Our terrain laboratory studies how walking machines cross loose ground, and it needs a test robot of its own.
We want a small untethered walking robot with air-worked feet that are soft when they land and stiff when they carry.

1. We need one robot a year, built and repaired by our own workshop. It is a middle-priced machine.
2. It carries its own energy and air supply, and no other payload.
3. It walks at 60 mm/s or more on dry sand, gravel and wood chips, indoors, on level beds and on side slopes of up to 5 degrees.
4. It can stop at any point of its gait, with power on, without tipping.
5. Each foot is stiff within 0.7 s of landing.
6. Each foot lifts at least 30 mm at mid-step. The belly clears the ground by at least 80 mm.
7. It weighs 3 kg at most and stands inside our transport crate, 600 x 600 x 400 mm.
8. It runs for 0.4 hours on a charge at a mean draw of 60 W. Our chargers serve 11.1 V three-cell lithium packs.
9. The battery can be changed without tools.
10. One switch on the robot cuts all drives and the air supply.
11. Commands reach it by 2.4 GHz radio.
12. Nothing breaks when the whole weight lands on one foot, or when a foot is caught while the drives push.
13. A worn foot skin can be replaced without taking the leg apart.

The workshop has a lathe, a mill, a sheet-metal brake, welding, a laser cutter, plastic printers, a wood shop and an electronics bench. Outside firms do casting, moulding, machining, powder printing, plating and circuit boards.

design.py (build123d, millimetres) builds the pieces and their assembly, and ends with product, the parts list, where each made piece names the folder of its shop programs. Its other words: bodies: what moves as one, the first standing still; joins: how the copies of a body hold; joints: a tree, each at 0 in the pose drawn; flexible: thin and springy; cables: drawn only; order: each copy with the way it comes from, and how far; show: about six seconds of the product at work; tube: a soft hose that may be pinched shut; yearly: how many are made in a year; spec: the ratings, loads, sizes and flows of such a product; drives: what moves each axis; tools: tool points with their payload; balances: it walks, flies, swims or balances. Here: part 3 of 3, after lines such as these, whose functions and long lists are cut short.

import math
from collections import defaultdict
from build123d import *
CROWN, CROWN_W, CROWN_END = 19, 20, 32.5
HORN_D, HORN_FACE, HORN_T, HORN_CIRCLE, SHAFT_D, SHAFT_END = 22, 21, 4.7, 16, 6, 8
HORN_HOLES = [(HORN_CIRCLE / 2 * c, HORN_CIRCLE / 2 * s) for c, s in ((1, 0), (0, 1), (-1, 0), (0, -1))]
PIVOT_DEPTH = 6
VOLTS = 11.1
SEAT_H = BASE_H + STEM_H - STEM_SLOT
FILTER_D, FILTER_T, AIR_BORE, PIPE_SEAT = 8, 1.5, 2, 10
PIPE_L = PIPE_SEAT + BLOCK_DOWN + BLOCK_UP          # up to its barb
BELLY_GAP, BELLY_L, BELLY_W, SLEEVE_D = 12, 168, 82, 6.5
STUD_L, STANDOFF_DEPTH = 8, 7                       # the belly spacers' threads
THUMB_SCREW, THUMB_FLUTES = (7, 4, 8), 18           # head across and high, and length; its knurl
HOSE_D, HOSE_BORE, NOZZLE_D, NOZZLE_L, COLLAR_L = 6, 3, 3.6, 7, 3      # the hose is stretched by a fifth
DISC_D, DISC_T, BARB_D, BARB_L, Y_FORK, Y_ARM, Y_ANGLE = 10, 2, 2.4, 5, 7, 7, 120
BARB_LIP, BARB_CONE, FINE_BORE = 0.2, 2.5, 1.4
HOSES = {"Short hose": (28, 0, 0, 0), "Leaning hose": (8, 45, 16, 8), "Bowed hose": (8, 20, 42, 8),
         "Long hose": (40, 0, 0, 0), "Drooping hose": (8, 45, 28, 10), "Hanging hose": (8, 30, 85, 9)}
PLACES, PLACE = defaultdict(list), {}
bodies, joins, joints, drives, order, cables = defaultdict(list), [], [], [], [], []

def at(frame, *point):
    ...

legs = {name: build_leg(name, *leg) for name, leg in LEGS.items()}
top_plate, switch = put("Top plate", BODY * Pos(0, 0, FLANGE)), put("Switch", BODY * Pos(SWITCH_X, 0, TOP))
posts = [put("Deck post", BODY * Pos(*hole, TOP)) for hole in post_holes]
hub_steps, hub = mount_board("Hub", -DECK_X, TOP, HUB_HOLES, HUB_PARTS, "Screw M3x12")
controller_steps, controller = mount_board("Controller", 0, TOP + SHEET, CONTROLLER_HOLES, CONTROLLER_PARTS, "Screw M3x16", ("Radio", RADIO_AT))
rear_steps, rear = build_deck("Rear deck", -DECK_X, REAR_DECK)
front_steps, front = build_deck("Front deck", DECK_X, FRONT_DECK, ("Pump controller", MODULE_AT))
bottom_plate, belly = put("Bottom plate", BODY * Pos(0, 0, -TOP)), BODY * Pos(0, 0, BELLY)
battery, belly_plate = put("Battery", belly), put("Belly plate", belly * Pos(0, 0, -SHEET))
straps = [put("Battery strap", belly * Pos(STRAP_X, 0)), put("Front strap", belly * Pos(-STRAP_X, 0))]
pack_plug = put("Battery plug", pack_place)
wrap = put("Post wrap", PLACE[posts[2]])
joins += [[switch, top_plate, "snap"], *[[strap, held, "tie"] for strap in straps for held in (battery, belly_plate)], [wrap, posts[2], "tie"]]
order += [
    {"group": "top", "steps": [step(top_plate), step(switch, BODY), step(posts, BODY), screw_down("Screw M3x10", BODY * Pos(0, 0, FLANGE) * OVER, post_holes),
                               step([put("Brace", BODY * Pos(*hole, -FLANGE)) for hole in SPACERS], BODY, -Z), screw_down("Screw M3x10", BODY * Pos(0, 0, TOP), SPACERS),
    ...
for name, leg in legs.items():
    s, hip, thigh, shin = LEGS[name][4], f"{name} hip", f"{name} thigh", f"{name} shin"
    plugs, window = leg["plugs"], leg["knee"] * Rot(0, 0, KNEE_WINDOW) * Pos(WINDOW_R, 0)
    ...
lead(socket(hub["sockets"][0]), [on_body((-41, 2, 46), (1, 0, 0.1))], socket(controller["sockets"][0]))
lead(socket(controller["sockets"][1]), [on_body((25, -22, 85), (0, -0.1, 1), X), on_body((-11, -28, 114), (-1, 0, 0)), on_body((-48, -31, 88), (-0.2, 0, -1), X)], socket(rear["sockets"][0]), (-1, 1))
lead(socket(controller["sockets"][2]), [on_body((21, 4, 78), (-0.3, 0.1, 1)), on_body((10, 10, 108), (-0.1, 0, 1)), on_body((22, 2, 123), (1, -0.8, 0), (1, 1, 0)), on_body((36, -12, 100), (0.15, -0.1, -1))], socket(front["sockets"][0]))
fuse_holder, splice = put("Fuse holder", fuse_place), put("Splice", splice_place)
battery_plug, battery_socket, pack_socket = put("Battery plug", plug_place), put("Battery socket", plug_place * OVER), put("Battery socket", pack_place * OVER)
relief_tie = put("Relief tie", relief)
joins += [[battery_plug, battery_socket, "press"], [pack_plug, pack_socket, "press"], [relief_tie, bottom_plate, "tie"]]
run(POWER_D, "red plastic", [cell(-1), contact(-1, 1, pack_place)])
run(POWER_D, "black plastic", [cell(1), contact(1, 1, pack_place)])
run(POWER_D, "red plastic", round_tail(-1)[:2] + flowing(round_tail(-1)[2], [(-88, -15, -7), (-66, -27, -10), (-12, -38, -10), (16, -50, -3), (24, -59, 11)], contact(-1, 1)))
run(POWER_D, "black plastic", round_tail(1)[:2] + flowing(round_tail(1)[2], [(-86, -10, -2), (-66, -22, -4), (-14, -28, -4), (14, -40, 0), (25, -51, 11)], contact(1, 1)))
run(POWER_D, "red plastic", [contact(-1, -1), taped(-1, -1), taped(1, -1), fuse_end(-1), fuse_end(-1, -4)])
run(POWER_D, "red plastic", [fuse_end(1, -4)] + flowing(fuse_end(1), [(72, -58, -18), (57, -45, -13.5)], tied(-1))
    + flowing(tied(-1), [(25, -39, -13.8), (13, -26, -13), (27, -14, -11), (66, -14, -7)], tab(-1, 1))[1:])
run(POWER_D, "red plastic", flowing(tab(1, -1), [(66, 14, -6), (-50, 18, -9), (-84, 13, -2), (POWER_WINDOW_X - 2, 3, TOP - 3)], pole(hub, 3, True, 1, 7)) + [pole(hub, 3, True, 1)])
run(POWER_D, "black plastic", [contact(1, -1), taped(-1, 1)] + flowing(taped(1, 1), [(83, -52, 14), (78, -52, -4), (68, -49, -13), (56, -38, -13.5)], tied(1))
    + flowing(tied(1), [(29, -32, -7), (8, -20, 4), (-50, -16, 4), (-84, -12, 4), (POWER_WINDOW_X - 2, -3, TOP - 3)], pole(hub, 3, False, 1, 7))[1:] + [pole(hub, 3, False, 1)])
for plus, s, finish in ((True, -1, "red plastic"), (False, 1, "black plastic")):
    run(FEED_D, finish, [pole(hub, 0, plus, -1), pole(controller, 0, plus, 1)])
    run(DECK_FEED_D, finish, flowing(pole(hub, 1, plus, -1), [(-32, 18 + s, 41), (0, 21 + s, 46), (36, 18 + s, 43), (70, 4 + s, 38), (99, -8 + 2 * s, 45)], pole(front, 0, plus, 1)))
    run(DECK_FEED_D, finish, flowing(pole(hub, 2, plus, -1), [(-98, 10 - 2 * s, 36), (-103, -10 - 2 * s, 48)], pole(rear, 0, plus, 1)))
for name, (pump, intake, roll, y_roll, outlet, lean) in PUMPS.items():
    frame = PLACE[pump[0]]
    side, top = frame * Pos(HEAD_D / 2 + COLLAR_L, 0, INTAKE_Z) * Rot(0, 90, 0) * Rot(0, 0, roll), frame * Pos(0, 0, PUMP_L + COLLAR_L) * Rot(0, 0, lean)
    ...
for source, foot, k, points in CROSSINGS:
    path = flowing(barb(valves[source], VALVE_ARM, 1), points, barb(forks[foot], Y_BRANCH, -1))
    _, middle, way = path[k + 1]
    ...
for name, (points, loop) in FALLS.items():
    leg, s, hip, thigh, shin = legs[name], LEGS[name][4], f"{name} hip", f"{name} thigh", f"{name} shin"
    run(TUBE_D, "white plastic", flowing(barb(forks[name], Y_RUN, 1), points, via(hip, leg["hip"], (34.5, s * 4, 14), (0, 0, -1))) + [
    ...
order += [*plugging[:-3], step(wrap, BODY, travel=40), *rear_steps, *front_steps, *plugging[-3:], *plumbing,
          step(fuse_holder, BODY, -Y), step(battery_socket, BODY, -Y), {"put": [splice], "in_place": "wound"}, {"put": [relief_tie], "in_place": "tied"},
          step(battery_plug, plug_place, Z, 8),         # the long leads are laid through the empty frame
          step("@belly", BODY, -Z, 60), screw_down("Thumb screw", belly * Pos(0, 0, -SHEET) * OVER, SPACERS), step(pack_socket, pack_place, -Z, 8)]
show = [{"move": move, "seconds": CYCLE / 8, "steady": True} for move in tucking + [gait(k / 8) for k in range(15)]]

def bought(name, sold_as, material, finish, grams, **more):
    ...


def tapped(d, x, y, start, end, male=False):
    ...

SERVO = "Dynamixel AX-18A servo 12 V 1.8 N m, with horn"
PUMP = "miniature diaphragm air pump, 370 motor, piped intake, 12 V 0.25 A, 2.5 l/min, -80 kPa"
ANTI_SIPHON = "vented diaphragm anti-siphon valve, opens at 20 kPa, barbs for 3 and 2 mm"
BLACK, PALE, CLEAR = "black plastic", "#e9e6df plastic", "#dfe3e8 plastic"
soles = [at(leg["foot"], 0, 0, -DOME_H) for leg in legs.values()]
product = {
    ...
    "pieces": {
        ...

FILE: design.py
        **bought("Servo case", SERVO, "PA6-GF30", "#1d1f23 plastic", 52, threads=[tapped(3, 0, 0, -CROWN, PIVOT_DEPTH - CROWN)]),
        **bought("Servo horn", SERVO, "PA6-GF30", "#1d1f23 plastic", 3, threads=[tapped(2, x, y, HORN_FACE, HORN_FACE - HORN_T) for x, y in HORN_HOLES]),
        **bought("Belly spacer", "hexagon stand-off M3 x 12, male-female", "aluminium 6061-T6", "black anodised", 0.9,
                 threads=[tapped(3, 0, 0, 0, STANDOFF_DEPTH), tapped(3, 0, 0, BELLY_GAP, BELLY_GAP + STUD_L, male=True)]),
        **bought("Cord loop", "abrasive cord 0.76 mm, aluminium oxide, 38 long", "cord", "#6b5648 plastic", 0.03, flexible=True),
        **bought("Fill", "ground coffee, 2.5 g", "ground coffee", "#3b2618 plastic", 2.5),
        **bought("Membrane", "latex balloon, 26 mm, trimmed", "rubber NR", "#8d8474 rubber", 1.5, flexible=True),
        **bought("Narrow tie", "cable tie 2.5 x 150", "PA6", BLACK, 0.3, flexible=True),
        **bought("Relief tie", "cable tie 2.5 x 100", "PA6", BLACK, 0.2, flexible=True),
        **bought("Wide tie", "cable tie 4.8 x 160", "PA6", "#b9b2a0 plastic", 0.7, flexible=True),
        **bought("Pump tie", "cable tie 3.6 x 250", "PA6", BLACK, 0.8, flexible=True),
        **bought("Radio", "XBee radio module 2.4 GHz 3.3 V, on socket strips", "FR4", "#2b4f8f plastic", 4),
        **bought("Pump controller", "Teensy 3.2 microcontroller module 5 V", "FR4", "#2f6b4a plastic", 4),
        **bought("Regulator", "L7805 regulator 5 V, TO-220", "epoxy", "#3a3b3e plastic", 2),
        **bought("Transistor", "IRLZ44N MOSFET, TO-220", "epoxy", "#3a3b3e plastic", 2),
        **bought("Diode", "MBR745 Schottky diode, TO-220", "epoxy", "#3a3b3e plastic", 2),
        **bought("Socket", "Molex SPOX 5267-03 socket", "PA6", "#b8ab92 plastic", 0.3),
        **bought("Plug", "Molex SPOX 5264-03 plug", "PA6", "#2a2b2e plastic", 0.3),
        **bought("Leg socket", "JST VH B3P-VH socket, 3 poles, 10 A", "PA6", BLACK, 0.8),
        **bought("Leg plug", "JST VH VHR-3N plug, 3 poles, 10 A", "PA6", "#2a2b2e plastic", 0.9),
        **bought("Terminal", "screw terminal, 2 poles, 5 mm, 1.5 mm2, 16 A", "PA6", "#2f6fb0 plastic", 2),
        **bought("Main terminal", "Phoenix MKDS 3/2-5.08 screw terminal, 2 poles, 2.5 mm2, 24 A", "PA6", BLACK, 4),
        **bought("Battery", "lithium polymer battery 3S 11.1 V 2.7 Ah 25 C, protected: 25 A board with balancer and thermistor", "lithium polymer", "#8f7c7a plastic", 222),
        **bought("Battery strap", "hook-and-loop strap 20 x 200", "fabric", "#7c1c26 fabric", 3, flexible=True),
        **bought("Front strap", "hook-and-loop strap 20 x 200", "fabric", "#17181b fabric", 3, flexible=True),
        **bought("Battery plug", "XT60 connector 60 A, battery side", "PA6", "#b3202c plastic", 4),
        **bought("Battery socket", "XT60 connector 60 A, robot side", "PA6", "#b3202c plastic", 4),
        **bought("Fuse holder", "in-line holder with mini blade fuse 20 A", "PVC", "#b3202c plastic", 5),
        **bought("Splice", "insulating tape, wound", "PVC", "#dccfc0 plastic", 1),
        **bought("Post wrap", "cloth band 25 x 200", "fabric", "#d4223c fabric", 2),
        **bought("Switch", "heavy-duty automotive rocker switch, on-off, 35 A at 14 V DC, 100 A inrush, 6.3 mm tabs, snap-in 34 x 19", "PA6", BLACK, 12),
        **bought("Thumb screw", "knurled thumb screw M3 x 8", "steel", "blackened steel", 1.5, threads=[tapped(3, 0, 0, 0, -THUMB_SCREW[2], male=True)]),
        **bought("Pump motor", PUMP, "steel", "zinc steel", 48), **bought("Pump housing", PUMP, "ABS", "#b4b2b0 plastic", 6),
        **bought("Pump diaphragm", PUMP, "rubber EPDM", "black rubber", 2), **bought("Pump cover", PUMP, "ABS", "#dcd9c4 plastic", 4),
        **{name: {"bought": "silicone hose 6 x 3", "material": "silicone", "finish": PALE, "tube": HOSE_D, "flexible": True} for name in HOSES},
        **bought("Anti-siphon valve", ANTI_SIPHON, "PC", CLEAR, 0.4), **bought("Valve diaphragm", ANTI_SIPHON, "silicone", PALE, 0.02),
        **bought("Tee", "tee, barbs for 2, 2 and 1.6 mm", "PC", CLEAR, 0.2),
        **bought("Relief valve", "silicone duckbill valve 3 mm, opens at 7 kPa", "silicone", PALE, 0.03),
        **bought("Y piece", "Y piece, barbs for 3, 2 and 2 mm", "PC", CLEAR, 0.5),
        "Tapping screw": {"bought": "TAPPING 2.9x13", "finish": "blackened steel"},
        "Button screw": {"bought": "ISO7380 M3x8", "finish": "blackened steel"}, "Lock nut": {"bought": "ISO10511 M3", "finish": "blackened steel"},
        **{name: {"bought": "ISO4762 " + name.split()[1], "finish": "blackened steel"} for name in PLACES if name.startswith("Screw")},
        **{name: {"bought": "ISO4032 " + name.split()[1], "finish": "blackened steel"} for name in PLACES if name.startswith("Nut")},
    },
    "bodies": {"body": bodies["body"], **bodies},
    "joins": joins,
    "joints": joints,
    "drives": drives,
    # The feet are the tool points. They carry the robot and its air system; it has no rated payload.
    "tools": [{"on": f"Membrane-{k}", "at": point, "payload_kg": 0} for k, point in enumerate(soles, 1)],
    "balances": True,
    "cables": cables,
    "order": order,
    "show": show,
    "spec": {
        "grams": 2300,
        "volts": VOLTS, "watts": 60, "run_hours": 0.4,
        # the whole weight on one leg; the swing and the knee servo stalled against a caught foot
        "loads": [{"on": "Ankle-2", "newtons": newtons, "way": way} for newtons, way in ((25, [0, 0, 1]), (14, [1, 0, 0]), (12, [0, 1, 0]))],
        # through ankle and pipe, from the filter to the barb's mouth
        "flows": [{"of": "air", "bar": 0.7, "bore": FINE_BORE, "in": at(legs["middle right"]["foot"], 0, 0, FILTER_T + 1), "out": at(legs["middle right"]["foot"], 0, 0, SEAT_H - PIPE_SEAT + PIPE_L + BARB_L - 1)}],
    },
}
